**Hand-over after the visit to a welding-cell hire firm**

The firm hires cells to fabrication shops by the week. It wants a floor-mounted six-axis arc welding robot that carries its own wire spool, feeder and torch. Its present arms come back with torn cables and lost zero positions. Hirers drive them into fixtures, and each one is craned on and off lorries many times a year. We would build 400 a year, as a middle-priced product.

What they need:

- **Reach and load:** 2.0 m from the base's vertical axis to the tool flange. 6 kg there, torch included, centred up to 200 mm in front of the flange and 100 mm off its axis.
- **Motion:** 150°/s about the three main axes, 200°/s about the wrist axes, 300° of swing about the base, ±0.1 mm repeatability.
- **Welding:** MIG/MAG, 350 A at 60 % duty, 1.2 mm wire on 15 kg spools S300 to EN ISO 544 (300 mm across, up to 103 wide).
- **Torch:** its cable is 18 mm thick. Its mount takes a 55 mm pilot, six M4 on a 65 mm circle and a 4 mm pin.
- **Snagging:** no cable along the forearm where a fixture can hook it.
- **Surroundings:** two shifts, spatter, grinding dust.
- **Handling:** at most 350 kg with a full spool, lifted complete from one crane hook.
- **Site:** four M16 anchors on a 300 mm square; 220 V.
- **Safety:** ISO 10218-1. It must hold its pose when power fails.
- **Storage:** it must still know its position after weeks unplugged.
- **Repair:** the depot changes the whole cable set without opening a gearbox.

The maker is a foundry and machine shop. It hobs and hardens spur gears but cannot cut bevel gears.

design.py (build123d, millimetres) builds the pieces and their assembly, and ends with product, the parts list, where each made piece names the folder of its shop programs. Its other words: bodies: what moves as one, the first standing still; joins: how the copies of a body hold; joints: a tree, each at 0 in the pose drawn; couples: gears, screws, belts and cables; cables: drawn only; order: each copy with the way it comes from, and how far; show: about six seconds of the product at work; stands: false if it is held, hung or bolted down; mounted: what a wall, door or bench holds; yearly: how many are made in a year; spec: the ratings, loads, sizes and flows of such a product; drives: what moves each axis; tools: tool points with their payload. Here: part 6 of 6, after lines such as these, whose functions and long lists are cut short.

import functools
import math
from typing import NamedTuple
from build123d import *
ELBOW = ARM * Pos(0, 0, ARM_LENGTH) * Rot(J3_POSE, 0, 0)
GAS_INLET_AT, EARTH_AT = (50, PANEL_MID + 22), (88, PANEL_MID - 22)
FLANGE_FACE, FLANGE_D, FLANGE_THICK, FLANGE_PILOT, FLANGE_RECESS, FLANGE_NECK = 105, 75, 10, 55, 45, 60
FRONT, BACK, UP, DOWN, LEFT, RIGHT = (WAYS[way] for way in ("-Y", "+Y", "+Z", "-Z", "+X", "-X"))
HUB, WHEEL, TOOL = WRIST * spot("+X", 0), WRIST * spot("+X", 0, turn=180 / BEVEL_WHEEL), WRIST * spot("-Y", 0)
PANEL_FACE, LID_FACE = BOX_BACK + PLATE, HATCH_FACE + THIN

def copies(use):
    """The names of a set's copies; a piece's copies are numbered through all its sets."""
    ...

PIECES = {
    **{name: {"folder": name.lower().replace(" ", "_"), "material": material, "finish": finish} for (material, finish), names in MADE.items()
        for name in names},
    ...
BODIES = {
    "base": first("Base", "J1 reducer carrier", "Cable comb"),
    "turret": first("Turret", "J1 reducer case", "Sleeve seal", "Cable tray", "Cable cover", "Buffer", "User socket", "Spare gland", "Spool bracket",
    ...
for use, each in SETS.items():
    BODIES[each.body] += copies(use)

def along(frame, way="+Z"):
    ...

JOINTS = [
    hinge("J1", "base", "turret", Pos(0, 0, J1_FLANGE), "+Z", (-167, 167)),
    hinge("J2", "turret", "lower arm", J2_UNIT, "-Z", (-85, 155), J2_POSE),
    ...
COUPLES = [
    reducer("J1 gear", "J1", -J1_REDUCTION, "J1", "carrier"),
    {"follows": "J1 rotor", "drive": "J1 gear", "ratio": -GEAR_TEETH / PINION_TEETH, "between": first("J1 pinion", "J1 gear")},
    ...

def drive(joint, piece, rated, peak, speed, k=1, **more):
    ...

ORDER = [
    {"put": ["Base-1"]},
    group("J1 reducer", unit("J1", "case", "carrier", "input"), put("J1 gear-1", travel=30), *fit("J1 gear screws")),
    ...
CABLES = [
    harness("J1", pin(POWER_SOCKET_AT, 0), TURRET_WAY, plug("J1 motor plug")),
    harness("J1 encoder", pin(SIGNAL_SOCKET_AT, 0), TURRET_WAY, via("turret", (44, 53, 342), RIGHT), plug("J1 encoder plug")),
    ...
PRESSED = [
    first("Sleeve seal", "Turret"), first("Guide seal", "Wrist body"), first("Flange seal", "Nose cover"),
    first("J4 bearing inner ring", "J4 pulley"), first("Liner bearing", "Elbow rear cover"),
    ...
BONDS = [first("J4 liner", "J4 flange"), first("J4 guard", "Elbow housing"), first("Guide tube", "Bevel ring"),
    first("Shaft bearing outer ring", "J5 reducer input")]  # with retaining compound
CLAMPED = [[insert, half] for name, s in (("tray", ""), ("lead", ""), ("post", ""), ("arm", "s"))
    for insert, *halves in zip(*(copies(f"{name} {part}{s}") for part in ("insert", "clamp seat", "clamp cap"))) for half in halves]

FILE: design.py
product = {
    "name": "Six-axis arc welding robot",
    "yearly": 400,
    "pieces": PIECES,
    "bodies": BODIES,
    "joins": [[*pair, "press"] for pair in PRESSED] + [[*pair, "glue"] for pair in BONDS] + [[*pair, "clamp"] for pair in CLAMPED],
    "joints": JOINTS,
    "couples": COUPLES,
    # Each rating is the motor's torque through the gearing at 80 % (cycloidal) or 70 % (strain wave), or the reducer's own where that is less.
    "drives": [
        drive("J1", "J1", 690, 2050, 169), drive("J2", "J2", 1110, 2770, 169), drive("J3", "J3", 385, 1029, 169),
        drive("J4", "J4", 104, 304, 301), drive("J5", "Wrist", 34, 74, 220), drive("J6", "Wrist", 14, 33, 427, 2, **{"with": "J5"}),
    ],
    "tools": [{"on": "Tool flange-1", "at": list((TOOL * Pos(0, 0, FLANGE_FACE)).position), "payload_kg": 6}],
    # The controller's cabinet (220 V, behind a 25 A breaker) holds six servo drives, the 24 V supply and the safety relay; its cables end at the base's two panel sockets.
    # The power socket has nine contacts of 40 A and twelve of 10 A; the signal socket has 75 of 4 A.
    # Motor rail: 310 V DC link, through one drive for each axis. Peak currents: J1 20 A and J2 30 A (Ø13, 4 x 2.5 mm2 and a brake pair, screened) and
    # J3 15 A (Ø11, 4 x 1.5 mm2), through plugs of 40 A; J4 8 A, J5 and J6 5 A (Ø9, 4 x 0.5 mm2 with brake and encoder pairs). Rated currents are 0.4 of these or less.
    # Each encoder reports its motor's thermal protector to the drive, which also trips on overload.
    # Brake rail: 24 V, 4 A, one relay output for each brake; its pair runs in that motor's cable.
    # Encoder rail: 5 V, 1 A from the drives, in the Ø6 cables of J1 to J3, whose smaller plugs fit no power socket;
    # the battery board adds 3.6 V, 1 mA at the signal socket, behind a fuse and a diode.
    # Brake and encoder pairs end in the signal socket; they are drawn with their motor's cable
    # Feeder rail: 24 V, 5 A from the power source for its motor, encoder and gas valve, in the Ø6 control cable. The motor's pair ends on two 10 A contacts
    # of the power socket; the other pairs end in the signal socket, and are drawn with it
    # Welding current, 350 A at 60 % duty, runs in the Ø17 cable of 70 mm2 (rubber for 105 degrees C) and returns through the work; gas runs in the Ø6 hose. Each has its own inlet.
    # The welding cable does not pass J1: it starts at a socket on the turret's cable cover. The power source's lead hangs from the eye bolt above that socket,
    # and follows J1 in a 3 m loop on the floor; like the controller's cables, it belongs to the cell.
    # The torch cable carries wire, current, gas and the pair of the collision switch. That switch lies in the stop circuit with the emergency stops and gate switches:
    # the safety relay opens the drives' contactors, sets the brakes and stops the arc.
    # The lines through J1 are PUR robot torsion cable and PU hose for 360 degrees a metre either way. They twist along the 0.5 m in which they stand upright,
    # from the bend under the sleeve to the post's clamp, and are laid there untied, greased and with 10 mm of slack.
    # The harness is fitted and renewed in one piece, from below: bushes, inserts and comb are slit, and the motors' plugs pass every way.
    # The controller keeps J3 under 76 degrees down while J4 is turned by more than 90, where the forearm's cover comes near the turret,
    # and J2 under 78 degrees back while J3 is 85 to 120 up, where the feeder would meet J1's motor.
    # The Ø4 leads earth the connector plate, the base and the lower arm; each motor's own earth core does so for the link that carries it.
    "cables": CABLES,
    "order": ORDER,
    "show": [
        {"move": {"J1": -70, "J2": 8, "J3": -22, "J5": 25}, "seconds": 1.2},
        {"move": {"J2": 22, "J3": -6, "J4": 30, "J5": 12, "J6": 90}, "seconds": 0.8},
        {"move": {"J1": -105, "J2": 30, "J3": -18, "J4": -40, "J6": -90, "spool": 45}, "seconds": 1.6, "steady": True},
        {"move": {"J1": 75, "J2": 0, "J3": -25, "J4": 0, "J5": -35, "J6": 0}, "seconds": 1.5},
        {"move": {"J1": 90, "J2": 22, "J3": -6, "J5": 12, "J6": 140}, "seconds": 0.9},
        {"move": {"J1": 0, "J2": 0, "J3": 0, "J5": 0, "J6": 0}, "seconds": 1},
    ],
    "stands": False,
    "mounted": ["Base-1"],
    "spec": {
        "grams": 262000,
        "volts": 220,
        "loads": [{"on": "Feeder insulator-1", "newtons": 150}, {"on": "Spool enclosure-1", "newtons": 200}, {"on": "Tool flange-1", "newtons": 60},
            *({"on": eye, "newtons": 3000, "way": list(UP)} for eye in copies("lifting eyes")),  # each bears the whole robot
            {"on": copies("elbow eye bolt")[0], "newtons": 700, "way": along(ELBOW)}],
        "mates": [["Base-1", "holes 300"], ["Tool flange-1", "PCD 65"]],
        "flows": [{"of": "argon", "bar": 4, "bore": 4, "in": [GAS_INLET_AT[0], PANEL_FACE + 18, GAS_INLET_AT[1]],
            "out": [GAS_INLET_AT[0], PANEL_FACE - 14, GAS_INLET_AT[1]]}],
    },
}
